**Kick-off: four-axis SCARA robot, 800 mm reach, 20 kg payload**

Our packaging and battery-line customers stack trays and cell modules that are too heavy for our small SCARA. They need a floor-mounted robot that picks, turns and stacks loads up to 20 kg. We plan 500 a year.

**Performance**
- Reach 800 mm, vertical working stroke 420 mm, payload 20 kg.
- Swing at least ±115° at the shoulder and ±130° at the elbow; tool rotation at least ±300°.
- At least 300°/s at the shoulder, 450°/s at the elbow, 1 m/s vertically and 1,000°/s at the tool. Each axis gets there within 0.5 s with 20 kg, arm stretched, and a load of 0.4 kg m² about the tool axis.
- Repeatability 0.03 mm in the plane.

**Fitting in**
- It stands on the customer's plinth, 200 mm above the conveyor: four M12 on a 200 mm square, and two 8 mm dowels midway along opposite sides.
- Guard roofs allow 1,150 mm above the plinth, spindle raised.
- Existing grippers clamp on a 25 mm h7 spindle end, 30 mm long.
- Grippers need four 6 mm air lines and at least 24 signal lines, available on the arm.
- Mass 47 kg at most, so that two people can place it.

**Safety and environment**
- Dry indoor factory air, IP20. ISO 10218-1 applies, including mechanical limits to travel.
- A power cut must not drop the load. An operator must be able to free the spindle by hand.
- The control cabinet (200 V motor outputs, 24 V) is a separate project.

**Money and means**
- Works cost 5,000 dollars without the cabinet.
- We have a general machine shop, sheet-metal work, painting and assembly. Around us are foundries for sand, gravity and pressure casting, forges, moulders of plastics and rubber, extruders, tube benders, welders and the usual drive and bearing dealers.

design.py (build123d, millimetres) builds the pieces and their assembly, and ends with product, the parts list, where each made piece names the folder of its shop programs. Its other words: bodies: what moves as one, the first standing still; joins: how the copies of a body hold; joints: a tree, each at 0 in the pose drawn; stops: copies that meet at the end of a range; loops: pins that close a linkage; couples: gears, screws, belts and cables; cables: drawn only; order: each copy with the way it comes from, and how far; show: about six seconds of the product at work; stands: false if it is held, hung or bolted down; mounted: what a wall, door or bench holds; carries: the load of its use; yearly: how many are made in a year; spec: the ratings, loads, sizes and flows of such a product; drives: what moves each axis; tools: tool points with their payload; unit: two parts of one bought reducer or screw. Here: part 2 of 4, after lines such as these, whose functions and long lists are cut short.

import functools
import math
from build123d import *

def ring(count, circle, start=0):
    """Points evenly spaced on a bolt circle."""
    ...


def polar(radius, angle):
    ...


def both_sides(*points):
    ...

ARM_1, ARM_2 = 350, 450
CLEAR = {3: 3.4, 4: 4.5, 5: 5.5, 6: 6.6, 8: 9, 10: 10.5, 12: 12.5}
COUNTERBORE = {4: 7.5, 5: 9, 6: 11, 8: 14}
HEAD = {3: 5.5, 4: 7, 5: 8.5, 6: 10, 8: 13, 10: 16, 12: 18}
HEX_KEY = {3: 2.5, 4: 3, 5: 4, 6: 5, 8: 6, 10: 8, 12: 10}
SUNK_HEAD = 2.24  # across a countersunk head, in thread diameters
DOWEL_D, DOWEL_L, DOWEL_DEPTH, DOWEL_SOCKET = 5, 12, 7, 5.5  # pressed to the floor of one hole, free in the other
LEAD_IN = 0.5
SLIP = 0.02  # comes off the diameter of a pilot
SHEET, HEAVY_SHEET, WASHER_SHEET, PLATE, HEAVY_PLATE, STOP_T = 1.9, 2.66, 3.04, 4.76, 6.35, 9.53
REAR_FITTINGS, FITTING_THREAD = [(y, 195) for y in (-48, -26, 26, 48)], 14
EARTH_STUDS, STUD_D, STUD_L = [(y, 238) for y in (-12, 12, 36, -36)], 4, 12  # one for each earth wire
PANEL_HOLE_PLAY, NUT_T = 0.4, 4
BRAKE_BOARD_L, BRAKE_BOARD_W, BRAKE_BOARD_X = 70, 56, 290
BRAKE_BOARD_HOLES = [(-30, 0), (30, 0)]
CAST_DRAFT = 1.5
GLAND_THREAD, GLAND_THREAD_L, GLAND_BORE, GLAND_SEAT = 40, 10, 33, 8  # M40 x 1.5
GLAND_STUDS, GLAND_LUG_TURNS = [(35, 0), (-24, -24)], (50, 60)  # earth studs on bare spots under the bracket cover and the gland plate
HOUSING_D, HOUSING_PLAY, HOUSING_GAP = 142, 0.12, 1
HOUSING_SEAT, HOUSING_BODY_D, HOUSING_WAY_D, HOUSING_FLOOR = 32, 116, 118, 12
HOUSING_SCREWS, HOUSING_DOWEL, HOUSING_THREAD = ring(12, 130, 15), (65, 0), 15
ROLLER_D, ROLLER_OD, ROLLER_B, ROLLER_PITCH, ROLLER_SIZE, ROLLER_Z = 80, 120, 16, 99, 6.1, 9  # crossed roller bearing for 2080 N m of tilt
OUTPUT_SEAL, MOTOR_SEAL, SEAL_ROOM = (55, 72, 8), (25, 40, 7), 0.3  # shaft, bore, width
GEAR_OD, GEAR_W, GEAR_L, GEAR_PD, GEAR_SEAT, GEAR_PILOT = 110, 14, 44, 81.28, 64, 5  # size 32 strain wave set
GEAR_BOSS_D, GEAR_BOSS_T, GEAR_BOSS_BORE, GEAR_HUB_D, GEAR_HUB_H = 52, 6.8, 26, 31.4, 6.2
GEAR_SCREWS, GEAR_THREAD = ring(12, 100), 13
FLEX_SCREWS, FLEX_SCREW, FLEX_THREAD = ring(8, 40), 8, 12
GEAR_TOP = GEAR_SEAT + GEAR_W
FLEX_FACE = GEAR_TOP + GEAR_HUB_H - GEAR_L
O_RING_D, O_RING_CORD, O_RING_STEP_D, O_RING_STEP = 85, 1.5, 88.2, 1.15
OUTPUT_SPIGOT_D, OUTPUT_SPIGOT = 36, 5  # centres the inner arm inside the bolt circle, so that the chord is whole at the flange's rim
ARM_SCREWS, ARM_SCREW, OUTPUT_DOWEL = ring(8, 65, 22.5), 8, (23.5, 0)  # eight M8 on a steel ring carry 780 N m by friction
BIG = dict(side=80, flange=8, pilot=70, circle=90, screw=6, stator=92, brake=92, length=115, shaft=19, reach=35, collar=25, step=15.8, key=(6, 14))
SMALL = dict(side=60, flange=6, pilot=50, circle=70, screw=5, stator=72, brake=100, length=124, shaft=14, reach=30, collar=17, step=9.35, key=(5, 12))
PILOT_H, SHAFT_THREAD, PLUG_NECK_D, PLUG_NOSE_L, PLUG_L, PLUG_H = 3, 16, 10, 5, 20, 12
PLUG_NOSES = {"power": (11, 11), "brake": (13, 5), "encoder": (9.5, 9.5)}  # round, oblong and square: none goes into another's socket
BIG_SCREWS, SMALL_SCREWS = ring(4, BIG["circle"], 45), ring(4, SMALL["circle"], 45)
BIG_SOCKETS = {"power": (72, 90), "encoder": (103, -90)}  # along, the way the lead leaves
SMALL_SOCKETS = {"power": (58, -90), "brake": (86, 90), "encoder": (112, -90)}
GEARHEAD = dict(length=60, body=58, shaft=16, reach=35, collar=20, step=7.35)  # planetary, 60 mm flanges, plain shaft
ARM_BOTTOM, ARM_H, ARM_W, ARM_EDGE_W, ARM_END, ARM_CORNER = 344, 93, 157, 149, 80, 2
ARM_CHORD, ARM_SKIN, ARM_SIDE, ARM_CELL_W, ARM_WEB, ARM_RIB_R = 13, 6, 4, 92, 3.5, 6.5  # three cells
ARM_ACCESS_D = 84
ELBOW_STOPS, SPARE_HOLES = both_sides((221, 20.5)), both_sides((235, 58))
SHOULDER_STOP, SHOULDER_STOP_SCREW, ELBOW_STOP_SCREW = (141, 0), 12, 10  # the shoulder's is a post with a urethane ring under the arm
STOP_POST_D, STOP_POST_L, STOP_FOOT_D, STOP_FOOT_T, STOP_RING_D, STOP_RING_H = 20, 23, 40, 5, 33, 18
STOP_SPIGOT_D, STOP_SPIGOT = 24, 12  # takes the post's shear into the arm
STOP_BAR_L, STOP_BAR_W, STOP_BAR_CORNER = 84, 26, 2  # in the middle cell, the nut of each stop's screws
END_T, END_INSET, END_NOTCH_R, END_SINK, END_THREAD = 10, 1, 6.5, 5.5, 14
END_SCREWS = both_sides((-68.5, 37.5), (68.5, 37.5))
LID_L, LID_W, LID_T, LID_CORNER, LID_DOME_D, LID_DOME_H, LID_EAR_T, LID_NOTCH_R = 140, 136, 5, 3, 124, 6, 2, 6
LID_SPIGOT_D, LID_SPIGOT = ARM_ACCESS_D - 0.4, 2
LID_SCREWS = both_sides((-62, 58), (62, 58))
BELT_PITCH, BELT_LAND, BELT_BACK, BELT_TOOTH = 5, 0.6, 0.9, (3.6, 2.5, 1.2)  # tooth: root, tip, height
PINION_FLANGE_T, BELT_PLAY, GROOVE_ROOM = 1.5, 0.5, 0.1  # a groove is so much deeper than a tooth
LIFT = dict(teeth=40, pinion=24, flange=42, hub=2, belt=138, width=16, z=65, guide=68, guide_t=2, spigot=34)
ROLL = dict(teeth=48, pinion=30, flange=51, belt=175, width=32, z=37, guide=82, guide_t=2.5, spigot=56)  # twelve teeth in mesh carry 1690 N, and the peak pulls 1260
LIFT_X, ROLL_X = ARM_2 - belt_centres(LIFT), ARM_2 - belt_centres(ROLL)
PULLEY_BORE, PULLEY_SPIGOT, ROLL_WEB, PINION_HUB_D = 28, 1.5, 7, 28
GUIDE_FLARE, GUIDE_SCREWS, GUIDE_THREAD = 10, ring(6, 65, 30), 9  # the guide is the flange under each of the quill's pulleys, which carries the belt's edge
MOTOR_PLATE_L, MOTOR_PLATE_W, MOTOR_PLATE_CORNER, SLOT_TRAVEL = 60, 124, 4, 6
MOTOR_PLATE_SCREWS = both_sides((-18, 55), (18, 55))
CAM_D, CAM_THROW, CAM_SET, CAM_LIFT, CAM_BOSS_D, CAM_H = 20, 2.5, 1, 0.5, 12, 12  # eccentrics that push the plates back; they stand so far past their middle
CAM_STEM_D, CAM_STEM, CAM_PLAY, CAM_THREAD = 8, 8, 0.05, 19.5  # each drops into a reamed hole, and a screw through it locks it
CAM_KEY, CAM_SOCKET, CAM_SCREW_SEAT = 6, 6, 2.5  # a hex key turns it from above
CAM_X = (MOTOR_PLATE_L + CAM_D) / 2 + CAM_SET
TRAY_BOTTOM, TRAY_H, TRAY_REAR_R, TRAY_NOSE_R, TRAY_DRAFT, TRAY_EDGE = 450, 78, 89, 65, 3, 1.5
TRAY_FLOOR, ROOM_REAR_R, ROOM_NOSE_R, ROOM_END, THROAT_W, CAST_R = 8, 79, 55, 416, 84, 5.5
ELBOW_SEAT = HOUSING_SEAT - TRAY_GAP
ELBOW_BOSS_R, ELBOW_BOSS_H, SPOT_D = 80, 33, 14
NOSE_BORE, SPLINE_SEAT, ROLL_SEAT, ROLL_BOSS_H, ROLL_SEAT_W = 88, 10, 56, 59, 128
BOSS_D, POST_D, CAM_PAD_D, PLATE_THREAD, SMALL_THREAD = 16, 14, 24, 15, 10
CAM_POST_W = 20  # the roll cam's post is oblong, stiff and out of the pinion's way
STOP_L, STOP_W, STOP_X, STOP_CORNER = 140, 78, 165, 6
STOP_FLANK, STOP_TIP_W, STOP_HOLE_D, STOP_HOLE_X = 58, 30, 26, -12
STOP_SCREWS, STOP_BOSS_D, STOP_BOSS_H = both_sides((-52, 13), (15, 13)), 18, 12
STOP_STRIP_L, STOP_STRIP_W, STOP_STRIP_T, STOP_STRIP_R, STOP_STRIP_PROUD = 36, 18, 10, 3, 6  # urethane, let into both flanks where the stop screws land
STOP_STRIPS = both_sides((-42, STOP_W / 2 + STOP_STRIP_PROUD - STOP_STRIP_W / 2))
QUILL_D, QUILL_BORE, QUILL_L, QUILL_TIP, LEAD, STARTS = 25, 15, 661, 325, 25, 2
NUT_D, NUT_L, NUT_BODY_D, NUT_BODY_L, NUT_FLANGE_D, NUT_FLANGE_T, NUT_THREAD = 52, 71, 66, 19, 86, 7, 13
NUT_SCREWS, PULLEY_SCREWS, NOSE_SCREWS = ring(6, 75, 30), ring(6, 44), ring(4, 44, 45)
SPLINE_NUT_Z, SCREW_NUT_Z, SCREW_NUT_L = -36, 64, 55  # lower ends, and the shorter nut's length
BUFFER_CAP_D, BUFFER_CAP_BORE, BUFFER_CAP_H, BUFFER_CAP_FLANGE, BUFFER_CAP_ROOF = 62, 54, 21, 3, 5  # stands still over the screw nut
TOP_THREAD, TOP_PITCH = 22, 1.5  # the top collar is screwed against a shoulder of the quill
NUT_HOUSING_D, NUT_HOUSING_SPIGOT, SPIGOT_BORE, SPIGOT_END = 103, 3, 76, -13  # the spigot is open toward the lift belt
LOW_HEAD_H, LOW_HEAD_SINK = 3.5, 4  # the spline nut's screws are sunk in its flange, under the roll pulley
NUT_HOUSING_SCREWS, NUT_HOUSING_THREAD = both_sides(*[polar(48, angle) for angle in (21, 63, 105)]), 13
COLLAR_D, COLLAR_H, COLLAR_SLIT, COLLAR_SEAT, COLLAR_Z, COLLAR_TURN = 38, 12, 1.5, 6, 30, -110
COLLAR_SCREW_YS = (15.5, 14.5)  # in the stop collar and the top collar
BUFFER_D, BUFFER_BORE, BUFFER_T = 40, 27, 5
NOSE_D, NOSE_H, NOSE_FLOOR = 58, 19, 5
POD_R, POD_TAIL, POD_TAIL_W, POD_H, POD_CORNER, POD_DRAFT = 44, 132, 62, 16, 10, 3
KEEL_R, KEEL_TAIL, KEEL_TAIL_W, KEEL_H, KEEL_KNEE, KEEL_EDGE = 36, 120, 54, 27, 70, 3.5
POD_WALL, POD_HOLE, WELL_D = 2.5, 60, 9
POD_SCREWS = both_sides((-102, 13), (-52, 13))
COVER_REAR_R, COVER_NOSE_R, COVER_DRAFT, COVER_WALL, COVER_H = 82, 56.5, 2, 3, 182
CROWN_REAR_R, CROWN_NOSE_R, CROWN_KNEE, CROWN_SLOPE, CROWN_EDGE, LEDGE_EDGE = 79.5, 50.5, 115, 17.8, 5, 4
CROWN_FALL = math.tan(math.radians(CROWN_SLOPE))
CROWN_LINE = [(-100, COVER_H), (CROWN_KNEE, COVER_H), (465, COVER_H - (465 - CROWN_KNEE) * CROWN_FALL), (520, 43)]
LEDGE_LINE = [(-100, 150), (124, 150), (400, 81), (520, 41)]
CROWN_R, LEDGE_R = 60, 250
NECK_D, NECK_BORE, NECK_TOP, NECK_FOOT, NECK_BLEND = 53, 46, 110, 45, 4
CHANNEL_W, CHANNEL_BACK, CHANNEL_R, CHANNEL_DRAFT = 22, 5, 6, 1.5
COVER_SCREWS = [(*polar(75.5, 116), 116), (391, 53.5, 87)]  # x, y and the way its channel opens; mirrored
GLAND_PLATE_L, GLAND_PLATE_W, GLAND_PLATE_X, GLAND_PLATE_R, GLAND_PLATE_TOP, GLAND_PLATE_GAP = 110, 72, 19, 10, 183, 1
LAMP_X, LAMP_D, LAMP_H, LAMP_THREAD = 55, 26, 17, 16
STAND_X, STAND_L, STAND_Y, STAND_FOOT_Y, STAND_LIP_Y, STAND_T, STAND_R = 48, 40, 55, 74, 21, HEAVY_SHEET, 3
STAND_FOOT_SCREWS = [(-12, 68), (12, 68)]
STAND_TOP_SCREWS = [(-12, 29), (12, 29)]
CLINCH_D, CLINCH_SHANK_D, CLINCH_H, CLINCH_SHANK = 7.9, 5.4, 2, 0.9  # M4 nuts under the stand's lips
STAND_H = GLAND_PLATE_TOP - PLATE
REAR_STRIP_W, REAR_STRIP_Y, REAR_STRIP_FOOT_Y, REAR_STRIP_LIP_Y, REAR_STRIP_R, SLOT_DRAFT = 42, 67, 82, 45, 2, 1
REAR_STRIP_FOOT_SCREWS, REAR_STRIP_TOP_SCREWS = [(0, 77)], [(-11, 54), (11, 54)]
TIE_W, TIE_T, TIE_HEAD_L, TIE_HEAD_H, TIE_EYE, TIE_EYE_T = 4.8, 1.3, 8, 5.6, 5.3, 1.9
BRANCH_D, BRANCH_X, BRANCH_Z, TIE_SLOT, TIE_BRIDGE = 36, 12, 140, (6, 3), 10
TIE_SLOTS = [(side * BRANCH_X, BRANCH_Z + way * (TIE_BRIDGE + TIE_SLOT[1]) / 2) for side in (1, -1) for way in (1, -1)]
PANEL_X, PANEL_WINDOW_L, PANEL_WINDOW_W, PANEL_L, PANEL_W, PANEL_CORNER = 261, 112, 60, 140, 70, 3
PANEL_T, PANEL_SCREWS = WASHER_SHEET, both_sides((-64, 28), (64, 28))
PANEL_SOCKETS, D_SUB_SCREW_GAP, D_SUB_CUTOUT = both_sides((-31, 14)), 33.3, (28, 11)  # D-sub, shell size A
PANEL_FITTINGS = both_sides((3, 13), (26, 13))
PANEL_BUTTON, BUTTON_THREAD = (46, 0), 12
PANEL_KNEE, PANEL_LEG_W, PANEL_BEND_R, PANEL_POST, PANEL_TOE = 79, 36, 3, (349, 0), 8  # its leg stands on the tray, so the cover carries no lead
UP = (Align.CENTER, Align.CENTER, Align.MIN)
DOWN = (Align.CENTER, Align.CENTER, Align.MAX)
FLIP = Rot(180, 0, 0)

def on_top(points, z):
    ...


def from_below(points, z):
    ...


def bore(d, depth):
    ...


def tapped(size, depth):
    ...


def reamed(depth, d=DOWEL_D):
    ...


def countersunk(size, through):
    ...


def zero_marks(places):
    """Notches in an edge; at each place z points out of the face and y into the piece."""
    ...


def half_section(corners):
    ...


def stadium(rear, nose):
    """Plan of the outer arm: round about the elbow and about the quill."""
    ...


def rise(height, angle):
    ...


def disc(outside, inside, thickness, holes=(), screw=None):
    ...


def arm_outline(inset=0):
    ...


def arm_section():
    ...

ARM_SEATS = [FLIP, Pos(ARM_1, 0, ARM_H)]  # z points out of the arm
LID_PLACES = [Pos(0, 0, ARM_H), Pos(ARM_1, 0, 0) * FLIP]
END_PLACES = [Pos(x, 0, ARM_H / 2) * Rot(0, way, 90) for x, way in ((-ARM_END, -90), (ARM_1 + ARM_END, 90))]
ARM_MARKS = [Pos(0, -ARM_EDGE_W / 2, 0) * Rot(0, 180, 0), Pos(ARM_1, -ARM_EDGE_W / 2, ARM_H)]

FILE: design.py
def make_inner_arm():
    with BuildPart() as arm:
        extrude(Plane.YZ.offset(-ARM_END) * Pos(0, ARM_H / 2) * arm_section(), ARM_1 + 2 * ARM_END, dir=(1, 0, 0))
        with Locations(*ARM_SEATS):  # seats of the output flanges
            bore(OUTPUT_SPIGOT_D, ARM_CHORD)
            Cone(OUTPUT_SPIGOT_D / 2, OUTPUT_SPIGOT_D / 2 + LEAD_IN, LEAD_IN, align=DOWN, mode=Mode.SUBTRACT)
            with Locations(*ARM_SCREWS):
                bore(CLEAR[ARM_SCREW], ARM_CHORD)
            with Locations(OUTPUT_DOWEL):
                reamed(DOWEL_SOCKET)
        with Locations(*LID_PLACES):
            bore(ARM_ACCESS_D, ARM_CHORD)
            with Locations(*LID_SCREWS):
                bore(4, ARM_SKIN)
        with Locations(*on_top(ELBOW_STOPS, ARM_H)):
            bore(CLEAR[ELBOW_STOP_SCREW], ARM_CHORD)
        with Locations(*from_below([SHOULDER_STOP], 0)):
            bore(STOP_SPIGOT_D, ARM_CHORD)
            Cone(STOP_SPIGOT_D / 2, STOP_SPIGOT_D / 2 + LEAD_IN, LEAD_IN, align=DOWN, mode=Mode.SUBTRACT)
        zero_marks(ARM_MARKS)
        with Locations(*on_top(SPARE_HOLES, ARM_H)):
            bore(4, ARM_SKIN)
        with Locations(*END_PLACES):
            with Locations(*END_SCREWS):
                tapped(5, END_THREAD)
    return arm.part


STOP_POST_BORE = CLEAR[SHOULDER_STOP_SCREW]
STOP_POST_SECTION = [
    (STOP_POST_BORE / 2, -STOP_SPIGOT), (STOP_SPIGOT_D / 2 - 2 * SLIP, -STOP_SPIGOT, 1), (STOP_SPIGOT_D / 2 - 2 * SLIP, 0), (STOP_FOOT_D / 2, 0, LEAD_IN),
    (STOP_FOOT_D / 2, STOP_FOOT_T, LEAD_IN), (STOP_POST_D / 2, STOP_FOOT_T), (STOP_POST_D / 2, STOP_POST_L, LEAD_IN), (STOP_POST_BORE / 2, STOP_POST_L),
]


def make_stop_post():
    with BuildPart() as post:
        revolve(half_section(STOP_POST_SECTION), Axis.Z)
    return post.part


def make_stop_ring():
    return disc(STOP_RING_D, STOP_POST_D, STOP_RING_H)


STOP_BAR_THREADS = {SHOULDER_STOP_SCREW: [(0, 0)], ELBOW_STOP_SCREW: [(0, y) for _, y in ELBOW_STOPS]}


def stop_bar_plan():
    with BuildSketch() as plan:
        RectangleRounded(STOP_BAR_W, STOP_BAR_L, STOP_BAR_CORNER)
    return plan.sketch


def make_stop_bar():
    """It serves at either stop; the cell's walls keep it from turning."""
    with BuildPart() as bar:
        extrude(stop_bar_plan(), STOP_T)
        for size, points in STOP_BAR_THREADS.items():
            with Locations(*on_top(points, STOP_T)):
                bore(size, STOP_T)
    return bar.part


def corner_notches(screws, radius):
    """Recesses for screw heads, open to the corners."""
    with BuildSketch() as notches:
        for x, y in screws:
            with Locations((x + math.copysign(2 * radius, x), y + math.copysign(2 * radius, y))):
                RectangleRounded(6 * radius, 6 * radius, radius)
    return notches.sketch


def make_end_plate():
    with BuildPart() as plate:
        extrude(arm_outline(END_INSET), END_T)
        chamfer(plate.edges().group_by(Axis.Z)[-1], LEAD_IN)
        extrude(Pos(0, 0, END_T) * corner_notches(END_SCREWS, END_NOTCH_R), -END_SINK, mode=Mode.SUBTRACT)
        with Locations(*on_top(END_SCREWS, END_T)):
            bore(CLEAR[5], END_T)
    return plate.part


LID_DOME_R = ((LID_DOME_D / 2) ** 2 + LID_DOME_H**2) / (2 * LID_DOME_H)


def make_lid():
    with BuildPart() as lid:
        with BuildSketch():
            RectangleRounded(LID_L, LID_W, LID_CORNER)
        extrude(amount=LID_T)
        with BuildSketch(Plane.XZ):
            with BuildLine():
                Polyline((0, LID_T + LID_DOME_H), (0, LID_T), (LID_DOME_D / 2, LID_T))
                RadiusArc((0, LID_T + LID_DOME_H), (LID_DOME_D / 2, LID_T), LID_DOME_R)
            make_face()
        revolve(axis=Axis.Z)
        Cylinder(LID_SPIGOT_D / 2, LID_SPIGOT, align=DOWN)
        extrude(Pos(0, 0, LID_EAR_T) * corner_notches(LID_SCREWS, LID_NOTCH_R), LID_T, mode=Mode.SUBTRACT)
        with Locations(*on_top(LID_SCREWS, LID_T)):
            bore(CLEAR[4], LID_T)
    return lid.part


# Outer arm
def moved(points, x):
    return [(x + u, v) for u, v in points]


LIFT_PLATE_SCREWS, ROLL_PLATE_SCREWS = moved(MOTOR_PLATE_SCREWS, LIFT_X), moved(MOTOR_PLATE_SCREWS, ROLL_X)
LIFT_CAM, ROLL_CAM = (LIFT_X + CAM_X, 0), (ROLL_X + CAM_X, 0)
BOARD_POSTS = moved(BRAKE_BOARD_HOLES, BRAKE_BOARD_X)
COVER_HOLES = both_sides(*[(x, y) for x, y, _ in COVER_SCREWS])
STAND_HOLES = both_sides(*moved(STAND_FOOT_SCREWS, STAND_X))
CHANNELS = [Pos(x, side * y) * Rot(0, 0, side * way) for x, y, way in COVER_SCREWS for side in (1, -1)]
REAR_STRIP_HOLES = [(-y, x) for x, y in REAR_STRIP_FOOT_SCREWS]
TRAY_MARKS = [Pos(x, -r, 0) * Rot(0, 180, 0) for x, r in ((0, TRAY_REAR_R), (ARM_2, TRAY_NOSE_R))]
CAM_SEATS = [Pos(*LIFT_CAM, TRAY_H), Pos(*ROLL_CAM, ROLL_SEAT)]


def wall_bosses(points):
    """Plan of the bosses that stand out from the tray's side walls."""
    with BuildSketch() as plan:
        with Locations(*[(x, y + math.copysign(BOSS_D, y)) for x, y in points]):
            SlotCenterToCenter(2 * BOSS_D, BOSS_D, rotation=90)
    return plan.sketch


def tray_mouth(bosses):
    """Plan of the room in the tray"""
    with BuildSketch() as mouth:
        add(stadium(ROOM_REAR_R, ROOM_NOSE_R))
        with Locations((ROOM_END, 0)):
            Rectangle(ARM_2, ARM_2, align=(Align.MIN, Align.CENTER), mode=Mode.SUBTRACT)
            Rectangle(2 * (ARM_2 - ROOM_END), THROAT_W)
        with Locations((ARM_2, 0)):
            Circle(THROAT_W / 2)
        add(wall_bosses(bosses), mode=Mode.SUBTRACT)
        with Locations(*both_sides((STAND_X, STAND_Y + STAND_L / 2 + STAND_R))):
            RectangleRounded(STAND_L, STAND_L, BOSS_D / 2, mode=Mode.SUBTRACT)
        with Locations(*[spot * Pos(POST_D / 2, 0) for spot in [*CHANNELS, Pos(*REAR_STRIP_HOLES[0]) * Rot(0, 0, 180)]]):
            SlotCenterToCenter(POST_D, POST_D - 2, mode=Mode.SUBTRACT)
        for grow in (-CAST_R, 2 * CAST_R, -CAST_R):  # rounds every corner
            offset(amount=grow)
    return mouth.sketch


def tray_casting(stock=0):
    """The tray as cast, with stock under the floor, on the rim and on the spline nut's seat."""
    top = TRAY_H + stock
    with BuildPart() as room:
        extrude(Pos(0, 0, top) * tray_mouth(LIFT_PLATE_SCREWS + ROLL_PLATE_SCREWS), TRAY_FLOOR - top, taper=CAST_DRAFT)
        fillet(room.edges().group_by(Axis.Z)[0], CAST_R / 2)
        extrude(Pos(0, 0, top) * tray_mouth(LIFT_PLATE_SCREWS), ROLL_BOSS_H - top, taper=CAST_DRAFT)
        for points, d, height in (([(0, 0)], 2 * ELBOW_BOSS_R, ELBOW_BOSS_H), ([(ARM_2, 0)], THROAT_W, SPLINE_SEAT + stock),
                                  (BOARD_POSTS, POST_D, top + 1), ([LIFT_CAM, PANEL_POST], BOSS_D, top + 1), (moved(STOP_SCREWS, STOP_X), STOP_BOSS_D, STOP_BOSS_H)):
            with Locations(*points):
                Cone(d / 2 + rise(height, CAST_DRAFT), d / 2, height, align=UP, mode=Mode.SUBTRACT)
        with BuildSketch():
            with Locations(ROLL_CAM):
                SlotOverall(CAM_POST_W + 2 * rise(ROLL_BOSS_H, CAST_DRAFT), POST_D + 2 * rise(ROLL_BOSS_H, CAST_DRAFT), rotation=90)
        extrude(amount=ROLL_BOSS_H, taper=CAST_DRAFT, mode=Mode.SUBTRACT)
        floor = room.faces().sort_by(Axis.Z)[0]
        fillet([edge for post in floor.inner_wires() for edge in post.edges()], CAST_R / 2)
    with BuildPart() as casting:
        flare = rise(stock, TRAY_DRAFT)
        extrude(Pos(0, 0, -stock) * stadium(TRAY_REAR_R + flare, TRAY_NOSE_R + flare), top + stock, taper=TRAY_DRAFT)
        add(room.part, mode=Mode.SUBTRACT)
    return casting.part


def make_tray():
    with BuildPart() as tray:
        add(tray_casting())
        for z, way, lean in ((0, 1, 0), (TRAY_H, -1, rise(TRAY_H, TRAY_DRAFT))):  # chamfers round foot and rim
            with BuildPart(mode=Mode.SUBTRACT):
                extrude(Pos(0, 0, z) * stadium(TRAY_REAR_R + TRAY_EDGE, TRAY_NOSE_R + TRAY_EDGE), 2 * TRAY_EDGE * way)
                loft([Pos(0, 0, z + way * h) * stadium(TRAY_REAR_R - lean - TRAY_EDGE + h, TRAY_NOSE_R - lean - TRAY_EDGE + h) for h in (0, 2 * TRAY_EDGE)], ruled=True, mode=Mode.SUBTRACT)
        with Locations(FLIP):
            bore(HOUSING_D, ELBOW_SEAT)
            Cone(HOUSING_D / 2, HOUSING_D / 2 + LEAD_IN, LEAD_IN, align=DOWN, mode=Mode.SUBTRACT)
            bore(HOUSING_WAY_D, ELBOW_BOSS_H)
        with Locations(*on_top(HOUSING_SCREWS, ELBOW_BOSS_H)):
            bore(SPOT_D, ELBOW_BOSS_H - ELBOW_SEAT - HOUSING_FLOOR)
            bore(CLEAR[6], ELBOW_BOSS_H)
        with Locations(*from_below([HOUSING_DOWEL], ELBOW_SEAT)):
            reamed(DOWEL_SOCKET)
        with Locations((ARM_2, 0, TRAY_H)):
            bore(NOSE_BORE, TRAY_H - SPLINE_SEAT)
            bore(NUT_BODY_D, TRAY_H)
            with Locations(*NUT_HOUSING_SCREWS):
                tapped(4, NUT_HOUSING_THREAD)
        with Locations(*on_top(moved(NUT_SCREWS, ARM_2), SPLINE_SEAT)):
            bore(5, SPLINE_SEAT)
        with Locations((ROLL_X, 0, ROLL_SEAT)):
            Box(MOTOR_PLATE_L, ROLL_SEAT_W, TRAY_H, align=UP, mode=Mode.SUBTRACT)
        with Locations(*from_below([ROLL_CAM], ROLL_SEAT)):
            bore(CAM_PAD_D, TRAY_H)
        with Locations(*on_top([*LIFT_PLATE_SCREWS, PANEL_POST], TRAY_H), *on_top(ROLL_PLATE_SCREWS, ROLL_SEAT)):
            tapped(5, PLATE_THREAD)
        with Locations(*CAM_SEATS):
            reamed(CAM_STEM + LEAD_IN, CAM_STEM_D)
            tapped(3, CAM_THREAD)
        with Locations(*on_top(COVER_HOLES + STAND_HOLES + REAR_STRIP_HOLES, TRAY_H)):
            tapped(4, SMALL_THREAD)
        with Locations(*on_top(BOARD_POSTS, TRAY_H)):
            tapped(3, SMALL_THREAD)
        with Locations(*from_below(moved(STOP_SCREWS, STOP_X), 0)):
            bore(8, STOP_BOSS_H)
        with Locations(*from_below(moved(POD_SCREWS, ARM_2), 0)):
            bore(4, TRAY_FLOOR)
        zero_marks(TRAY_MARKS)
    return tray.part


def make_stop_plate():
    rear, knee = -STOP_L / 2, STOP_FLANK - STOP_L / 2
    with BuildPart() as plate:
        with BuildSketch() as plan:
            half = [(rear, STOP_W / 2), (knee, STOP_W / 2), (STOP_L / 2, STOP_TIP_W / 2)]
            Polygon(*[(x, -y) for x, y in half], *half[::-1], align=None)
            fillet(plan.vertices(), STOP_CORNER)
            with Locations((STOP_HOLE_X, 0)):
                Circle(STOP_HOLE_D / 2, mode=Mode.SUBTRACT)
            with Locations(*STOP_STRIPS):
                RectangleRounded(STOP_STRIP_L, STOP_STRIP_W, STOP_STRIP_R, mode=Mode.SUBTRACT)
        extrude(amount=STOP_T)
        with Locations(*on_top(STOP_SCREWS, STOP_T)):
            countersunk(8, STOP_T)
    return plate.part


def make_stop_strip():
    with BuildPart() as strip:
        with BuildSketch():
            RectangleRounded(STOP_STRIP_L, STOP_STRIP_W, STOP_STRIP_R)
        extrude(amount=STOP_STRIP_T)
    return strip.part


def motor_plate_plan(pilot):
    with BuildSketch() as plan:
        RectangleRounded(MOTOR_PLATE_L, MOTOR_PLATE_W, MOTOR_PLATE_CORNER)
        Circle(pilot / 2, mode=Mode.SUBTRACT)
        with Locations(*MOTOR_PLATE_SCREWS):
            SlotCenterToCenter(SLOT_TRAVEL, CLEAR[5], mode=Mode.SUBTRACT)
    return plan.sketch


PILOT_HOLE = SMALL["pilot"] + 0.3


def make_lift_motor_plate():
    with BuildPart() as plate:
        extrude(motor_plate_plan(PILOT_HOLE), HEAVY_PLATE)
        with Locations(*on_top(SMALL_SCREWS, HEAVY_PLATE)):
            bore(5, HEAVY_PLATE)
    return plate.part


def make_roll_motor_plate():
    with BuildPart() as plate:
        extrude(motor_plate_plan(PILOT_HOLE), HEAVY_PLATE)
        with Locations(*from_below(SMALL_SCREWS, 0)):
            countersunk(5, HEAVY_PLATE)
    return plate.part


def cam_lobe():
    with BuildSketch(Plane.XY.offset(HEAVY_PLATE)) as lobe:
        with Locations((0, CAM_THROW)):
            Circle(CAM_D / 2)
    return lobe.sketch


def cam_section(lobe_r):
    stem, boss = (CAM_STEM_D - CAM_PLAY) / 2, CAM_BOSS_D / 2
    return [(0, -CAM_STEM), (stem, -CAM_STEM, LEAD_IN), (stem, 0), (boss, 0), (boss, CAM_LIFT), (lobe_r, CAM_LIFT), (lobe_r, HEAVY_PLATE), (boss, HEAVY_PLATE), (boss, CAM_H, LEAD_IN), (0, CAM_H)]


def make_tension_cam():
    """Its screw's head lies under the hexagon, so one key sets it and a thinner one locks it."""
    with BuildPart() as cam:
        revolve(half_section(cam_section(CAM_D / 2 - CAM_THROW - LEAD_IN)), Axis.Z)
        extrude(cam_lobe(), CAM_LIFT - HEAVY_PLATE)
        with Locations((0, 0, CAM_H)):
            bore(CAM_KEY, CAM_H - CAM_SCREW_SEAT)
            bore(CLEAR[3], CAM_H + CAM_STEM)
        hex_socket(CAM_KEY, CAM_H, CAM_SOCKET)
    return cam.part


NUT_HOUSING_SECTION = [
    (NUT_BODY_D / 2, 0, LEAD_IN), (SPIGOT_BORE / 2, 0), (SPIGOT_BORE / 2, -NUT_HOUSING_SPIGOT), ((NOSE_BORE - 2 * SLIP) / 2, -NUT_HOUSING_SPIGOT, LEAD_IN), ((NOSE_BORE - 2 * SLIP) / 2, 0),
    (NUT_HOUSING_D / 2, 0, SEAL_ROOM), (NUT_HOUSING_D / 2, NUT_BODY_L, SEAL_ROOM), (NUT_BODY_D / 2, NUT_BODY_L, LEAD_IN),
]


def make_nut_housing():
    with BuildPart() as housing:
        revolve(half_section(NUT_HOUSING_SECTION), Axis.Z)
        with Locations((SPIGOT_END, 0, 0)):
            Box(NOSE_BORE, NOSE_BORE, NUT_HOUSING_SPIGOT, align=(Align.MAX, Align.CENTER, Align.MAX), mode=Mode.SUBTRACT)
        with Locations(*on_top(NUT_HOUSING_SCREWS, NUT_BODY_L)):
            bore(CLEAR[4], NUT_BODY_L)
        with Locations(*on_top(NUT_SCREWS, NUT_BODY_L)):
            tapped(5, NUT_THREAD)
    return housing.part

BUFFER_CAP_SECTION = [
    (BUFFER_CAP_BORE / 2, 0, LEAD_IN), (NUT_FLANGE_D / 2, 0), (NUT_FLANGE_D / 2, BUFFER_CAP_FLANGE, LEAD_IN), (BUFFER_CAP_D / 2, BUFFER_CAP_FLANGE), (BUFFER_CAP_D / 2, BUFFER_CAP_H, 1),
    (BUFFER_BORE / 2, BUFFER_CAP_H), (BUFFER_BORE / 2, BUFFER_CAP_H - BUFFER_CAP_ROOF), (BUFFER_CAP_BORE / 2, BUFFER_CAP_H - BUFFER_CAP_ROOF),
]


def make_buffer_cap():
    with BuildPart() as cap:
        revolve(half_section(BUFFER_CAP_SECTION), Axis.Z)
        with Locations(*on_top(NUT_SCREWS, BUFFER_CAP_FLANGE)):
            bore(CLEAR[5], BUFFER_CAP_FLANGE)
    return cap.part


def pitch_radius(teeth):
    return teeth * BELT_PITCH / (2 * math.pi)


def toothed_plan(teeth):
    """AT5 zero-gap profile: the flanks are those of the belt's teeth as they lie round the pulley."""
    root, tip, height = BELT_TOOTH
    r = pitch_radius(teeth)
    mouth, floor = [Vector(polar(r - BELT_LAND - depth, math.degrees(width / 2 / r))) for width, depth in ((root, 0), (tip, height))]
    flank = [mouth + (floor - mouth) * (depth / height) for depth in (height + GROOVE_ROOM, -BELT_LAND)]
    with BuildSketch() as groove:
        Polygon(*[(p.X, -p.Y) for p in flank], *[(p.X, p.Y) for p in flank[::-1]], align=None)
    with BuildSketch() as plan:
        Circle(r - BELT_LAND)
        with PolarLocations(0, teeth):
            add(groove.sketch, mode=Mode.SUBTRACT)
    return plan.sketch


def pulley_face(drive):
    return drive["width"] + 2 * BELT_PLAY


ROLL_SOCKET = SPLINE_NUT_Z + NUT_L - ROLL["z"] + pulley_face(ROLL) / 2
LIFT_WEB = SCREW_NUT_Z - LIFT["z"] + pulley_face(LIFT) / 2


def tip_radius(drive):
    return pitch_radius(drive["teeth"]) - BELT_LAND


def spigot_corners(drive):
    r = drive["spigot"] / 2 - 2 * SLIP
    return [(r, -PULLEY_SPIGOT, SEAL_ROOM), (r, 0)]


def pulley_blank(drive):
    """Teeth above z = 0, and below it the spigot for the flange."""
    with BuildPart() as blank:
        extrude(toothed_plan(drive["teeth"]), pulley_face(drive))
        revolve(half_section([(0, -PULLEY_SPIGOT), *spigot_corners(drive), (0, 0)]), Axis.Z)
    return blank.part


def make_lift_pulley():
    face = pulley_face(LIFT)
    with BuildPart() as pulley:
        add(pulley_blank(LIFT))
        with Locations((0, 0, face)):
            bore(NUT_D, face - LIFT_WEB)
            Cone(NUT_D / 2, NUT_D / 2 + LEAD_IN, LEAD_IN, align=DOWN, mode=Mode.SUBTRACT)
            bore(PULLEY_BORE, face + PULLEY_SPIGOT)
        with Locations(*from_below(PULLEY_SCREWS, 0)):
            bore(CLEAR[5], LIFT_WEB)
    return pulley.part


ROLL_RECESS_D = 62


def make_roll_pulley():
    face = pulley_face(ROLL)
    with BuildPart() as pulley:
        add(pulley_blank(ROLL))
        with Locations(*from_below(GUIDE_SCREWS, 0)):
            tapped(3, GUIDE_THREAD)
        with Locations(*from_below([(0, 0)], -PULLEY_SPIGOT)):
            bore(NUT_D, ROLL_SOCKET + PULLEY_SPIGOT)
            Cone(NUT_D / 2, NUT_D / 2 + LEAD_IN, LEAD_IN, align=DOWN, mode=Mode.SUBTRACT)
        with Locations((0, 0, face)):
            bore(ROLL_RECESS_D, face - ROLL_SOCKET - ROLL_WEB)
            bore(PULLEY_BORE, face)
            with Locations(*PULLEY_SCREWS):
                bore(CLEAR[5], face - ROLL_SOCKET)
    return pulley.part


def guide_section(drive):
    """It lies under z = 0, and falls away from the belt outside the teeth."""
    r, rim, tip, low = drive["spigot"] / 2, drive["guide"] / 2, tip_radius(drive), -drive["guide_t"]
    return [(r, low), (rim, low), (rim, -rise(rim - tip, GUIDE_FLARE)), (tip, 0), (r, 0, LEAD_IN)]


def make_lift_flange():
    with BuildPart() as flange:
        revolve(half_section(guide_section(LIFT)), Axis.Z)
        with Locations(*PULLEY_SCREWS):
            bore(CLEAR[5], LIFT["guide_t"])
    return flange.part


def make_roll_flange():
    with BuildPart() as flange:
        revolve(half_section(guide_section(ROLL)), Axis.Z)
        with Locations(*from_below(GUIDE_SCREWS, -ROLL["guide_t"])):
            countersunk(3, ROLL["guide_t"])
    return flange.part


COLLAR_RIM = [(COLLAR_D / 2, 0, LEAD_IN), (COLLAR_D / 2, COLLAR_H, LEAD_IN)]
COLLAR_SECTION = [(QUILL_D / 2, 0, LEAD_IN), *COLLAR_RIM, (QUILL_D / 2, COLLAR_H, LEAD_IN)]
TOP_COLLAR_SECTION = [(TOP_THREAD / 2, 0), *COLLAR_RIM, (TOP_THREAD / 2, COLLAR_H)]
COLLAR_SCREWS = [Pos(COLLAR_SEAT, y, COLLAR_H / 2) * Rot(0, 90, 0) for y in COLLAR_SCREW_YS]


def slit_collar(section, screw):
    with BuildPart() as collar:
        revolve(half_section(section), Axis.Z)
        Box(COLLAR_SLIT, COLLAR_D, COLLAR_H, align=(Align.CENTER, Align.MIN, Align.MIN), mode=Mode.SUBTRACT)
        with Locations(screw):
            bore(CLEAR[4], COLLAR_SEAT)
            bore(4, COLLAR_D)
        with Locations(screw * FLIP):
            bore(COUNTERBORE[4], COLLAR_D)
    return collar.part


def make_stop_collar():
    return slit_collar(COLLAR_SECTION, COLLAR_SCREWS[0])


def make_top_collar():
    """Its thread holds a falling quill; the clamp screw only locks it."""
    return slit_collar(TOP_COLLAR_SECTION, COLLAR_SCREWS[1])


def make_buffer():
    return disc(BUFFER_D, BUFFER_BORE, BUFFER_T)


NOSE_SECTION = [(PULLEY_BORE / 2, 0), (NOSE_D / 2, 0, 1), (NOSE_D / 2, NOSE_H, LEAD_IN), (NUT_D / 2, NOSE_H, LEAD_IN), (NUT_D / 2, NOSE_FLOOR), (PULLEY_BORE / 2, NOSE_FLOOR)]
NOSE_MARKS = [Pos(0, -NOSE_D / 2, 0) * Rot(0, 180, 0)]


def make_nose_boss():
    with BuildPart() as boss:
        revolve(half_section(NOSE_SECTION), Axis.Z)
        with Locations(*from_below(NOSE_SCREWS, 0)):
            countersunk(4, NOSE_FLOOR)
        zero_marks(NOSE_MARKS)
    return boss.part


def pod_plan(nose, tail, width, inset):
    lean = 90 + math.degrees(math.atan2(nose - width / 2, tail))
    x, y = polar(nose - inset, lean)
    end = y + (inset - tail - x) * math.tan(math.radians(lean - 90))
    with BuildSketch() as plan:
        with BuildLine():
            ThreePointArc((x, -y), (nose - inset, 0), (x, y))
            Polyline((x, y), (inset - tail, end), (inset - tail, -end), (x, -y))
        make_face()
        fillet(plan.vertices().group_by(Axis.X)[0], POD_CORNER - inset)
    return plan.sketch


def pod_body(inset=0):
    """The under-cover's outside, or with its wall as inset the room in it."""
    with BuildPart() as keel:
        extrude(pod_plan(KEEL_R, KEEL_TAIL, KEEL_TAIL_W, inset), inset - KEEL_H, taper=POD_DRAFT)
        ramp = math.degrees(math.atan2(KEEL_H - POD_H, KEEL_TAIL - KEEL_KNEE))
        split(bisect_by=Plane(Pos(-KEEL_KNEE, 0, inset - KEEL_H) * Rot(0, ramp, 0)), keep=Keep.TOP)
    with BuildPart() as pod:
        extrude(pod_plan(POD_R, POD_TAIL, POD_TAIL_W, inset), inset - POD_H, taper=POD_DRAFT)
        fillet(pod.edges().group_by(Axis.Z)[0], KEEL_EDGE - inset)
        add(keel.part)
        with Locations(*on_top(POD_SCREWS, inset - POD_WALL)):  # screw wells
            Cone(WELL_D / 2 + inset + rise(KEEL_H, CAST_DRAFT), WELL_D / 2 + inset, KEEL_H, align=DOWN, mode=Mode.SUBTRACT)
    return pod.part


def pod_holes():
    with BuildPart() as holes:
        with Locations((0, 0, -KEEL_H)):
            Cylinder(POD_HOLE / 2, POD_WALL, align=UP)
        with Locations(*POD_SCREWS):
            Cylinder(CLEAR[4] / 2, POD_WALL, align=DOWN)
    return holes.part


def make_under_cover():
    with BuildPart() as cover:
        add(pod_body())
        add(pod_body(POD_WALL), mode=Mode.SUBTRACT)
        add(pod_holes(), mode=Mode.SUBTRACT)
    return cover.part


def tier(rear, nose, line, radius, inset):
    """One storey of the cover: its leaning plan, cut off at a side line."""
    drop = [inset * math.hypot(1, (b[1] - a[1]) / (b[0] - a[0])) for a, b in zip(line, line[1:])]
    lowered = [(x, z - lower) for (x, z), lower in zip(line, [drop[0], drop[0], drop[1], drop[1]])]
    with BuildPart() as storey:
        extrude(stadium(rear - inset, nose - inset), COVER_H + 1, taper=COVER_DRAFT)
        with BuildSketch(Plane.XZ):
            with BuildLine():
                FilletPolyline(*lowered, radius=radius)
                Polyline(lowered[-1], (line[-1][0], -1), (line[0][0], -1), lowered[0])
            make_face()
        extrude(amount=rear + 1, both=True, mode=Mode.INTERSECT)
    return storey.part


def top_edges(storey):
    return [e for e in storey.edges() if min(v.Z for v in e.vertices()) > 1 and sum(abs(f.normal_at(e @ 0.5).Z) > 0.5 for f in storey.faces() if e in f.edges()) == 1]


@functools.cache
def hood_body(inset=0):
    """The cover's outside, or with its wall as inset the room in it."""
    with BuildPart() as ledge:
        add(tier(COVER_REAR_R, COVER_NOSE_R, LEDGE_LINE, LEDGE_R, inset))
        chamfer(top_edges(ledge.part), LEDGE_EDGE - inset / 2)
    with BuildPart() as hood:
        add(tier(CROWN_REAR_R, CROWN_NOSE_R, CROWN_LINE, CROWN_R, inset))
        fillet(top_edges(hood.part), CROWN_EDGE - inset)
        add(ledge.part)
        with Locations((ARM_2, 0, NECK_FOOT)):
            neck = NECK_TOP - NECK_FOOT - inset
            Cone(NECK_D / 2 - inset + rise(neck, 1), NECK_D / 2 - inset, neck, align=UP)
        root = [edge for edge in hood.edges() if all(math.hypot(v.X - ARM_2, v.Y) < NECK_D / 2 + 1 and v.Z < NECK_TOP - 2 * COVER_WALL for v in edge.vertices())]
        fillet(root, NECK_BLEND + inset)
        for spot in CHANNELS:  # screw channels
            for z in (COVER_WALL - 2 * inset, COVER_H + COVER_WALL):
                grow = inset + rise(z - COVER_WALL, CHANNEL_DRAFT)
                with BuildSketch(Plane(spot * Pos(-CHANNEL_BACK - grow, 0, z))):
                    RectangleRounded(CHANNEL_W + 2 * grow, CHANNEL_W + 2 * grow, CHANNEL_R + inset, align=(Align.MIN, Align.CENTER))
            loft(ruled=True, mode=Mode.SUBTRACT)
    return hood.part


SLOPE = Pos(PANEL_X, 0, COVER_H - (PANEL_X - CROWN_KNEE) * CROWN_FALL) * Rot(0, CROWN_SLOPE, 0)


def hood_windows():
    """Openings that the mould forms."""
    with BuildPart() as windows:
        with BuildSketch(Plane.XY.offset(COVER_H - COVER_WALL)):
            with Locations((GLAND_PLATE_X, 0)):
                RectangleRounded(GLAND_PLATE_L + 2 * GLAND_PLATE_GAP, GLAND_PLATE_W + 2 * GLAND_PLATE_GAP, GLAND_PLATE_R + GLAND_PLATE_GAP)
        extrude(amount=2 * COVER_WALL)
        with BuildSketch(Plane.YZ):  # the slot for the conduit
            Trapezoid(REAR_STRIP_W + 2 * GLAND_PLATE_GAP + 2 * rise(COVER_H, SLOT_DRAFT), COVER_H + 1, 90 - SLOT_DRAFT, align=(Align.CENTER, Align.MIN))
        extrude(amount=-TRAY_REAR_R)
        with BuildSketch(Plane(SLOPE).offset(-COVER_WALL)):
            RectangleRounded(PANEL_WINDOW_L, PANEL_WINDOW_W, PANEL_CORNER)
        extrude(amount=2 * COVER_WALL, dir=(0, 0, 1))
        with Locations((ARM_2, 0, NECK_TOP - COVER_WALL)):
            Cylinder(NECK_BORE / 2, 2 * COVER_WALL, align=UP)
    return windows.part


def make_cover():
    with BuildPart() as cover:
        add(hood_body())
        add(hood_body(COVER_WALL), mode=Mode.SUBTRACT)
        add(hood_windows(), mode=Mode.SUBTRACT)
        with Locations(*[SLOPE * spot for spot in on_top(PANEL_SCREWS, 1)]):
            bore(CLEAR[3], COVER_WALL + 2)
        with Locations(*from_below(COVER_HOLES, 0)):
            bore(CLEAR[4], COVER_WALL)
    return cover.part


D_SUB_SCREWS = [(x + side * D_SUB_SCREW_GAP / 2, y) for x, y in PANEL_SOCKETS for side in (1, -1)]


PANEL_FLAT = SLOPE * Pos(0, 0, -COVER_WALL - PANEL_T)
PANEL_START, PANEL_BEND = [(PANEL_FLAT * Pos(x, 0, PANEL_T / 2)).position for x in (PANEL_L / 2, PANEL_KNEE)]  # in the middle of the sheet


def panel_plan():
    with BuildSketch() as plan:
        RectangleRounded(PANEL_L, PANEL_W, PANEL_CORNER)
        with Locations(*PANEL_SOCKETS):
            RectangleRounded(*D_SUB_CUTOUT, PANEL_CORNER, mode=Mode.SUBTRACT)
        for points, d in ((PANEL_FITTINGS, FITTING_THREAD + PANEL_HOLE_PLAY), ([PANEL_BUTTON], BUTTON_THREAD + PANEL_HOLE_PLAY), (PANEL_SCREWS + D_SUB_SCREWS, 3)):
            with Locations(*points):
                Circle(d / 2, mode=Mode.SUBTRACT)
    return plan.sketch


def make_user_panel():
    """It has the cover's origin."""
    with BuildPart() as panel:
        extrude(PANEL_FLAT * panel_plan(), PANEL_T)
        with BuildSketch(Plane.XZ):  # leg and foot
            with BuildLine():
                FilletPolyline((PANEL_START.X, PANEL_START.Z), (PANEL_BEND.X, PANEL_BEND.Z), (PANEL_BEND.X, PANEL_T / 2), (PANEL_POST[0] + PANEL_TOE, PANEL_T / 2), radius=PANEL_BEND_R + PANEL_T / 2)
            trace(line_width=PANEL_T)
        extrude(amount=PANEL_LEG_W / 2, both=True)
        with Locations((*PANEL_POST, PANEL_T)):
            bore(CLEAR[5], PANEL_T)
    return panel.part


STAND_LEG = (STAND_L, STAND_Y, STAND_FOOT_Y, STAND_LIP_Y, STAND_T, STAND_R, STAND_FOOT_SCREWS, STAND_TOP_SCREWS, TIE_SLOTS)
REAR_STRIP = (REAR_STRIP_W, REAR_STRIP_Y, REAR_STRIP_FOOT_Y, REAR_STRIP_LIP_Y, SHEET, REAR_STRIP_R, REAR_STRIP_FOOT_SCREWS, REAR_STRIP_TOP_SCREWS, [])


def folded_leg(width, web, foot, lip, t, r, foot_screws, top_screws, slots):
    """A leg of the gland plate's stand; along y its foot points outward and its lip inward."""
    with BuildPart() as leg:
        with BuildSketch(Plane.YZ) as section:
            Polygon((web, 0), (foot, 0), (foot, t), (web + t, t), (web + t, STAND_H), (lip, STAND_H), (lip, STAND_H - t), (web, STAND_H - t), align=None)
            for corners, radius in ((((web, 0), (web + t, STAND_H)), r + t), (((web + t, t), (web, STAND_H - t)), r)):
                fillet([section.vertices().sort_by_distance(corner)[0] for corner in corners], radius)
        extrude(amount=width / 2, both=True)
        with Locations(*on_top(foot_screws, t)):
            bore(CLEAR[4], t)
        with Locations(*on_top(top_screws, STAND_H)):
            bore(CLINCH_SHANK_D, t)
        for slot in slots:
            with BuildSketch(Plane.XZ):
                with Locations(slot):
                    RectangleRounded(*TIE_SLOT, LEAD_IN)
            extrude(amount=-foot, mode=Mode.SUBTRACT)
    return leg.part


def make_stand_leg():
    return folded_leg(*STAND_LEG)


def make_rear_strip():
    return folded_leg(*REAR_STRIP)


GLAND_PLATE_SCREWS = both_sides(*moved(STAND_TOP_SCREWS, STAND_X)) + [(-y, x) for x, y in REAR_STRIP_TOP_SCREWS]


def make_gland_plate():
    with BuildPart() as plate:
        with BuildSketch():
            with Locations((GLAND_PLATE_X, 0)):
                RectangleRounded(GLAND_PLATE_L, GLAND_PLATE_W, GLAND_PLATE_R)
            RectangleRounded(REAR_STRIP_Y + SHEET, REAR_STRIP_W, PANEL_CORNER, align=(Align.MAX, Align.CENTER))  # its tail closes the cover's slot
            for points, d in (([(0, 0)], GLAND_THREAD + PANEL_HOLE_PLAY), ([(LAMP_X, 0)], LAMP_THREAD + PANEL_HOLE_PLAY), (GLAND_PLATE_SCREWS, CLEAR[4]), (GLAND_STUDS[1:], STUD_D)):
                with Locations(*points):
                    Circle(d / 2, mode=Mode.SUBTRACT)
        extrude(amount=PLATE)
    return plate.part


# Standard parts
def hex_socket(across, z, depth):
    with BuildSketch(Plane.XY.offset(z)) as socket:
        RegularPolygon(across / 2, 6, major_radius=False)
    extrude(socket.sketch, -depth, mode=Mode.SUBTRACT)


@functools.cache
def make_cap_screw(d, length):
    with BuildPart() as screw:
        revolve(half_section([(0, -length), (d / 2, -length, 0.1 * d), (d / 2, 0), (HEAD[d] / 2, 0), (HEAD[d] / 2, d, 0.1 * d), (0, d)]), Axis.Z)
        hex_socket(HEX_KEY[d], d, 0.55 * d)
    return screw.part


@functools.cache
def make_low_head_screw(d, length):
    with BuildPart() as screw:
        revolve(half_section([(0, -length), (d / 2, -length, 0.1 * d), (d / 2, 0), (HEAD[d] / 2, 0), (HEAD[d] / 2, LOW_HEAD_H, 0.1 * d), (0, LOW_HEAD_H)]), Axis.Z)
        hex_socket(0.6 * d, LOW_HEAD_H, 0.54 * d)
    return screw.part


@functools.cache
def make_button_screw(d, length):
    with BuildPart() as screw:
        revolve(half_section([(0, -length), (d / 2, -length, 0.1 * d), (d / 2, 0), (0.95 * d, 0), (0.95 * d, 0.1 * d), (0.75 * d, 0.35 * d), (0.4 * d, 0.55 * d), (0, 0.55 * d)]), Axis.Z)
        hex_socket(0.625 * d, 0.55 * d, 0.35 * d)
    return screw.part


@functools.cache
def make_sunk_screw(d, length):
    with BuildPart() as screw:
        revolve(half_section([(0, -length), (d / 2, -length, 0.1 * d), (d / 2, d * (1 - SUNK_HEAD) / 2), (SUNK_HEAD * d / 2, 0), (0, 0)]), Axis.Z)
        hex_socket(0.6 * d, 0, 0.4 * d)
    return screw.part


@functools.cache
def make_nut(thread, across, height):
    with BuildPart() as nut:
        with BuildSketch():
            RegularPolygon(across / 2, 6, major_radius=False)
            Circle(thread / 2, mode=Mode.SUBTRACT)
        extrude(amount=height)
    return nut.part


def turned(corners):
    with BuildPart() as part:
        revolve(half_section(corners), Axis.Z)
    return part.part


def make_clinch_nut():
    return turned([(2, -CLINCH_SHANK), (CLINCH_SHANK_D / 2, -CLINCH_SHANK), (CLINCH_SHANK_D / 2, 0), (CLINCH_D / 2, 0), (CLINCH_D / 2, CLINCH_H), (2, CLINCH_H)])


def make_earth_stud():
    return turned([(0, 0), (STUD_D / 2, 0), (STUD_D / 2, STUD_L, LEAD_IN), (0, STUD_L)])


def make_dowel():
    return turned([(0, 0), (DOWEL_D / 2, 0, LEAD_IN), (DOWEL_D / 2, DOWEL_L, LEAD_IN), (0, DOWEL_L)])


def make_set_screw(d, length):
    return turned([(0, -length), (d / 2, -length, 0.12 * d), (d / 2, 0), (0.25 * d, 0), (0.25 * d, -0.39 * length), (0, -0.39 * length)])


def tie_loop(r, wall, grow):
    with BuildSketch() as loop:
        Circle(r + grow)
        Rectangle(r + grow, r + grow, align=Align.MAX)
        if wall:
            Rectangle(r + wall + grow, TIE_BRIDGE + 2 * grow, align=(Align.MIN, Align.CENTER))
    return loop.sketch


def make_cable_tie(bundle, head_w, eye=0, wall=0):
    """With an eye it is screwed on; with a wall it runs through two slots and round the bridge between them."""
    r = bundle / 2
    with BuildPart() as tie:
        with Locations((-r - TIE_T / 2, 0, -r - TIE_HEAD_H / 2)):
            Box(TIE_HEAD_L, head_w, TIE_HEAD_H)
            fillet(tie.edges().filter_by(Axis.Z), TIE_HEAD_L / 5)
            fillet(tie.faces().sort_by(Axis.Z)[0].edges(), TIE_T / 3)
            Box(TIE_T * 2, TIE_W + 0.6, TIE_HEAD_H, mode=Mode.SUBTRACT)  # the slot for the tail
            Box(TIE_T, TIE_W, TIE_HEAD_H)  # the tail, cut flush
        with BuildSketch(Plane.XZ):
            add(tie_loop(r, wall, TIE_T))
            add(tie_loop(r, wall, 0), mode=Mode.SUBTRACT)
        extrude(amount=TIE_W / 2, both=True)
        if eye:
            with BuildSketch(Plane((-r - TIE_T / 2 - TIE_HEAD_L / 2, 0, -r - TIE_HEAD_H - eye), (0, 1, 0), (1, 0, 0))):
                Circle(eye)
                Rectangle(1.4 * eye, eye + 1, align=(Align.CENTER, Align.MIN))
                Circle(eye / 2, mode=Mode.SUBTRACT)
            extrude(amount=TIE_EYE_T)
    return tie.part


def make_o_ring():
    with BuildPart() as seal:
        Torus((O_RING_D + O_RING_CORD) / 2, O_RING_CORD / 2)
    return seal.part


def make_shaft_seal(shaft, outside, width):
    """The open side with the sprung lip faces the grease at +z."""
    r, room = shaft / 2, (outside - shaft) / 2
    case = [(0.93, 0), (1, 0.1), (1, 0.9), (0.93, 1), (0.76, 1), (0.72, 0.95), (0.72, 0.28)]
    lip = [(0.3, 0.28), (0.25, 0.42), (0.38, 0.58), (0.38, 0.88), (0.23, 0.95), (0, 0.72), (0.205, 0.28), (0.22, 0)]
    return turned([*[(r + a * room, b * width) for a, b in case], *[(r + a * width, b * width) for a, b in lip]])


def key_block(width, length):
    with BuildPart() as block:
        with BuildSketch():
            SlotOverall(length, width)
        extrude(amount=width)
    return block.part


def make_key(width, length):
    with BuildPart() as key:
        add(key_block(width, length))
        chamfer(key.faces().sort_by(Axis.Z)[0].edges() + key.faces().sort_by(Axis.Z)[-1].edges(), 0.3)
    return key.part


def key_place(unit):
    """Where the key lies in a drive's shaft."""
    return Pos(unit["shaft"] / 2 - 0.6 * unit["key"][0], 0, -(unit["step"] + unit["reach"]) / 2) * Rot(0, 90, 0)


def keyed_bore(unit, depth):
    width = unit["key"][0]
    bore(unit["shaft"], depth)
    Box(unit["shaft"] / 2 + 0.46 * width, width, depth, align=(Align.MIN, Align.CENTER, Align.MAX), mode=Mode.SUBTRACT)


def drive_shaft(unit):
    """Shaft end below z = 0 with its shoulder; a keyed one has an end thread."""
    Cylinder(unit["collar"] / 2, unit["step"], align=DOWN)
    Cylinder(unit["shaft"] / 2, unit["reach"], align=DOWN)
    if "key" in unit:
        add(key_place(unit) * key_block(*unit["key"]), mode=Mode.SUBTRACT)
        with Locations(*from_below([(0, 0)], -unit["reach"])):
            bore(5, SHAFT_THREAD)


# Crossed roller bearing; the rollers are a ridge on the inner ring
ROLLER_V = ROLLER_SIZE * math.sqrt(0.5)


def make_roller_outer_ring():
    r, middle = ROLLER_PITCH / 2 + 0.25, ROLLER_B / 2
    with BuildPart() as race:
        revolve(half_section([(r, 0), (ROLLER_OD / 2, 0, 0.75), (ROLLER_OD / 2, ROLLER_B, 0.75), (r, ROLLER_B), (r, middle + ROLLER_V), (r + ROLLER_V, middle), (r, middle - ROLLER_V)]), Axis.Z)
    return race.part


def make_roller_inner_ring():
    r, middle = ROLLER_PITCH / 2, ROLLER_B / 2
    with BuildPart() as race:
        revolve(half_section([(ROLLER_D / 2, 0, 0.75), (r - 0.25, 0), (r - 0.25, middle - ROLLER_V), (r, middle - ROLLER_V), (r + ROLLER_V, middle), (r, middle + ROLLER_V),
                              (r - 0.25, middle + ROLLER_V), (r - 0.25, ROLLER_B), (ROLLER_D / 2, ROLLER_B, 0.75)]), Axis.Z)
    return race.part


# Strain wave set; its fine teeth are smooth faces
def make_circular_spline():
    with BuildPart() as spline:
        revolve(half_section([(0.501 * GEAR_PD, GEAR_SEAT), (GEAR_OD / 2, GEAR_SEAT, 1), (GEAR_OD / 2, GEAR_TOP, 1), (0.501 * GEAR_PD, GEAR_TOP)]), Axis.Z)
        with Locations(*on_top(GEAR_SCREWS, GEAR_TOP)):
            bore(CLEAR[5], GEAR_W)
    return spline.part


def make_flexspline():
    r, boss, low, wall = 0.4965 * GEAR_PD, GEAR_BOSS_D / 2, FLEX_FACE, 1
    with BuildPart() as cup:
        revolve(half_section([(GEAR_BOSS_BORE / 2, low), (boss, low), (boss, low + wall / 2), (r - wall / 2, low + wall / 2, 3.5), (r - wall / 2, GEAR_SEAT - wall), (r, GEAR_SEAT), (r, GEAR_TOP),
                              (r - 1.5 * wall, GEAR_TOP), (r - 1.5 * wall, low + 1.5 * wall, 3), (boss, low + 1.5 * wall), (boss, low + GEAR_BOSS_T), (GEAR_BOSS_BORE / 2, low + GEAR_BOSS_T)]), Axis.Z)
        with Locations(*on_top(FLEX_SCREWS, low + GEAR_BOSS_T)):
            bore(CLEAR[FLEX_SCREW], GEAR_BOSS_T)
    return cup.part


def make_wave_generator():
    ball, track, balls = 0.07 * GEAR_PD, 0.41 * GEAR_PD, 23
    with BuildPart() as generator:
        with Locations((0, 0, GEAR_SEAT)):
            Cylinder(0.475 * GEAR_PD, GEAR_W - 0.3, align=UP)
            Cylinder(GEAR_HUB_D / 2, GEAR_W + GEAR_HUB_H, align=UP)
        with BuildSketch(Plane.XY.offset(GEAR_TOP)):
            Circle(track + 0.4 * ball)
            Circle(track - 0.4 * ball, mode=Mode.SUBTRACT)
        extrude(amount=-GEAR_W / 2, mode=Mode.SUBTRACT)
        with Locations(*on_top(ring(balls, 2 * track), GEAR_SEAT + GEAR_W / 2)):
            Sphere(ball / 2)
        with Locations((0, 0, GEAR_TOP + GEAR_HUB_H)):
            keyed_bore(BIG, GEAR_W + GEAR_HUB_H)
    return generator.part


# Servo motors and their plugs
def plug_nose(name):
    length, width = PLUG_NOSES[name]
    with BuildPart() as nose:
        with BuildSketch() as plan:
            if name == "power":
                Circle(width / 2)
                with Locations((length / 2 - 1, 0)):  # the flat keys it
                    Rectangle(length, width, align=(Align.MIN, Align.CENTER), mode=Mode.SUBTRACT)
            else:
                Rectangle(length, width)
                chamfer(plan.vertices().group_by(Axis.Y)[-1], 1.5)  # two cut corners key it
        extrude(amount=-PLUG_NOSE_L)
    return nose.part


def make_plug(name):
    with BuildPart() as plug:
        with BuildSketch():
            RectangleRounded(PLUG_L, PLUG_H + 4, 3)
        extrude(amount=PLUG_H)
        with Locations(Pos(0, 0, PLUG_H / 2) * Rot(0, 90, 0)):
            Cylinder(PLUG_NECK_D / 2, PLUG_L - 4, align=UP)
        add(plug_nose(name))
    return plug.part


def socket_place(motor, name):
    along, way = (BIG_SOCKETS if motor is BIG else SMALL_SOCKETS)[name]
    return Pos(motor["side"] / 2, 0, along) * Rot(0, 90, 0) * Rot(0, 0, 180 + way)


def motor_plan(motor, relieved=True):
    with BuildSketch() as plan:
        RectangleRounded(motor["side"], motor["side"], motor["screw"] - 1)
        if relieved:
            add(corner_notches(ring(4, motor["circle"], 45), motor["screw"] + 0.5), mode=Mode.SUBTRACT)
    return plan.sketch


def make_stator(motor):
    with BuildPart() as case:
        extrude(motor_plan(motor, False), motor["flange"])
        extrude(motor_plan(motor), motor["stator"])
        Cylinder(motor["pilot"] / 2, PILOT_H, align=DOWN)
        with Locations((0, 0, motor["stator"])):
            bore(motor["collar"] + 0.1, motor["length"])
        with Locations((0, 0, motor["stator"] - 13)):
            bore(0.55 * motor["side"] + 1, motor["stator"] - 28)
        with Locations(*on_top(ring(4, motor["circle"], 45), motor["flange"])):
            bore(CLEAR[motor["screw"]], motor["flange"])
        add(socket_place(motor, "power") * plug_nose("power"), mode=Mode.SUBTRACT)
    return case.part


def make_rotor(motor):
    with BuildPart() as rotor:
        drive_shaft(motor)
        Cylinder(motor["collar"] / 2, motor["brake"] + 10, align=UP)
        with Locations((0, 0, motor["stator"] - 14)):  # magnets
            Cylinder(0.275 * motor["side"], motor["stator"] - 30, align=DOWN)
        with Locations((0, 0, motor["brake"] + 8)):  # code disc
            Cylinder(motor["side"] / 4, 2, align=UP)
        if motor["brake"] > motor["stator"]:
            with Locations((0, 0, motor["stator"] + 3)):  # friction disc
                Cylinder(motor["side"] / 3, 4, align=UP)
    return rotor.part


def make_motor_brake(motor):
    length = motor["brake"] - motor["stator"]
    with BuildPart() as brake:
        extrude(Pos(0, 0, motor["stator"]) * motor_plan(motor), length)
        with Locations((0, 0, motor["brake"])):
            bore(motor["collar"] + 1, length)
        with Locations((0, 0, motor["stator"] + 7.2)):
            bore(2 * motor["side"] / 3 + 2, 4.4)
        add(socket_place(motor, "brake") * plug_nose("brake"), mode=Mode.SUBTRACT)
    return brake.part


def make_encoder(motor):
    with BuildPart() as cap:
        extrude(Pos(0, 0, motor["brake"]) * motor_plan(motor), motor["length"] - motor["brake"])
        with Locations((0, 0, motor["brake"] + 12)):
            bore(motor["side"] / 2 + 4, 12)
        add(socket_place(motor, "encoder") * plug_nose("encoder"), mode=Mode.SUBTRACT)
    return cap.part


# Planetary gearhead; the sun on its input sleeve reaches into the planet carrier
SUN_D, SLEEVE_SCREW_Z = 10, 40
SLEEVE_SCREW = Pos(-SMALL["shaft"] / 2, 0, SLEEVE_SCREW_Z) * Rot(0, -90, 0)


def make_gearhead_case():
    length, flange = GEARHEAD["length"], 13
    with BuildPart() as case:
        extrude(motor_plan(SMALL, False), flange)
        extrude(Pos(0, 0, length) * motor_plan(SMALL, False), -flange)
        Cylinder(GEARHEAD["body"] / 2, length, align=UP)
        Cylinder(SMALL["pilot"] / 2, PILOT_H, align=DOWN)
        with Locations((0, 0, length)):
            bore(SMALL["pilot"], PILOT_H + LEAD_IN)
            bore(GEARHEAD["collar"] + 0.1, length + PILOT_H)
            bore(SMALL["collar"] + 10, length - flange)
        with Locations((0, 0, length - SMALL["reach"] - 1)):
            bore(SMALL["pilot"] - 4, length - SMALL["reach"] - 1 - flange)
        with Locations(*on_top(SMALL_SCREWS, length), *from_below(SMALL_SCREWS, 0)):
            bore(5, flange)
        with Locations(Rot(0, 0, 90) * SLEEVE_SCREW * FLIP):  # way in for the key
            bore(6, GEARHEAD["body"])
    return case.part
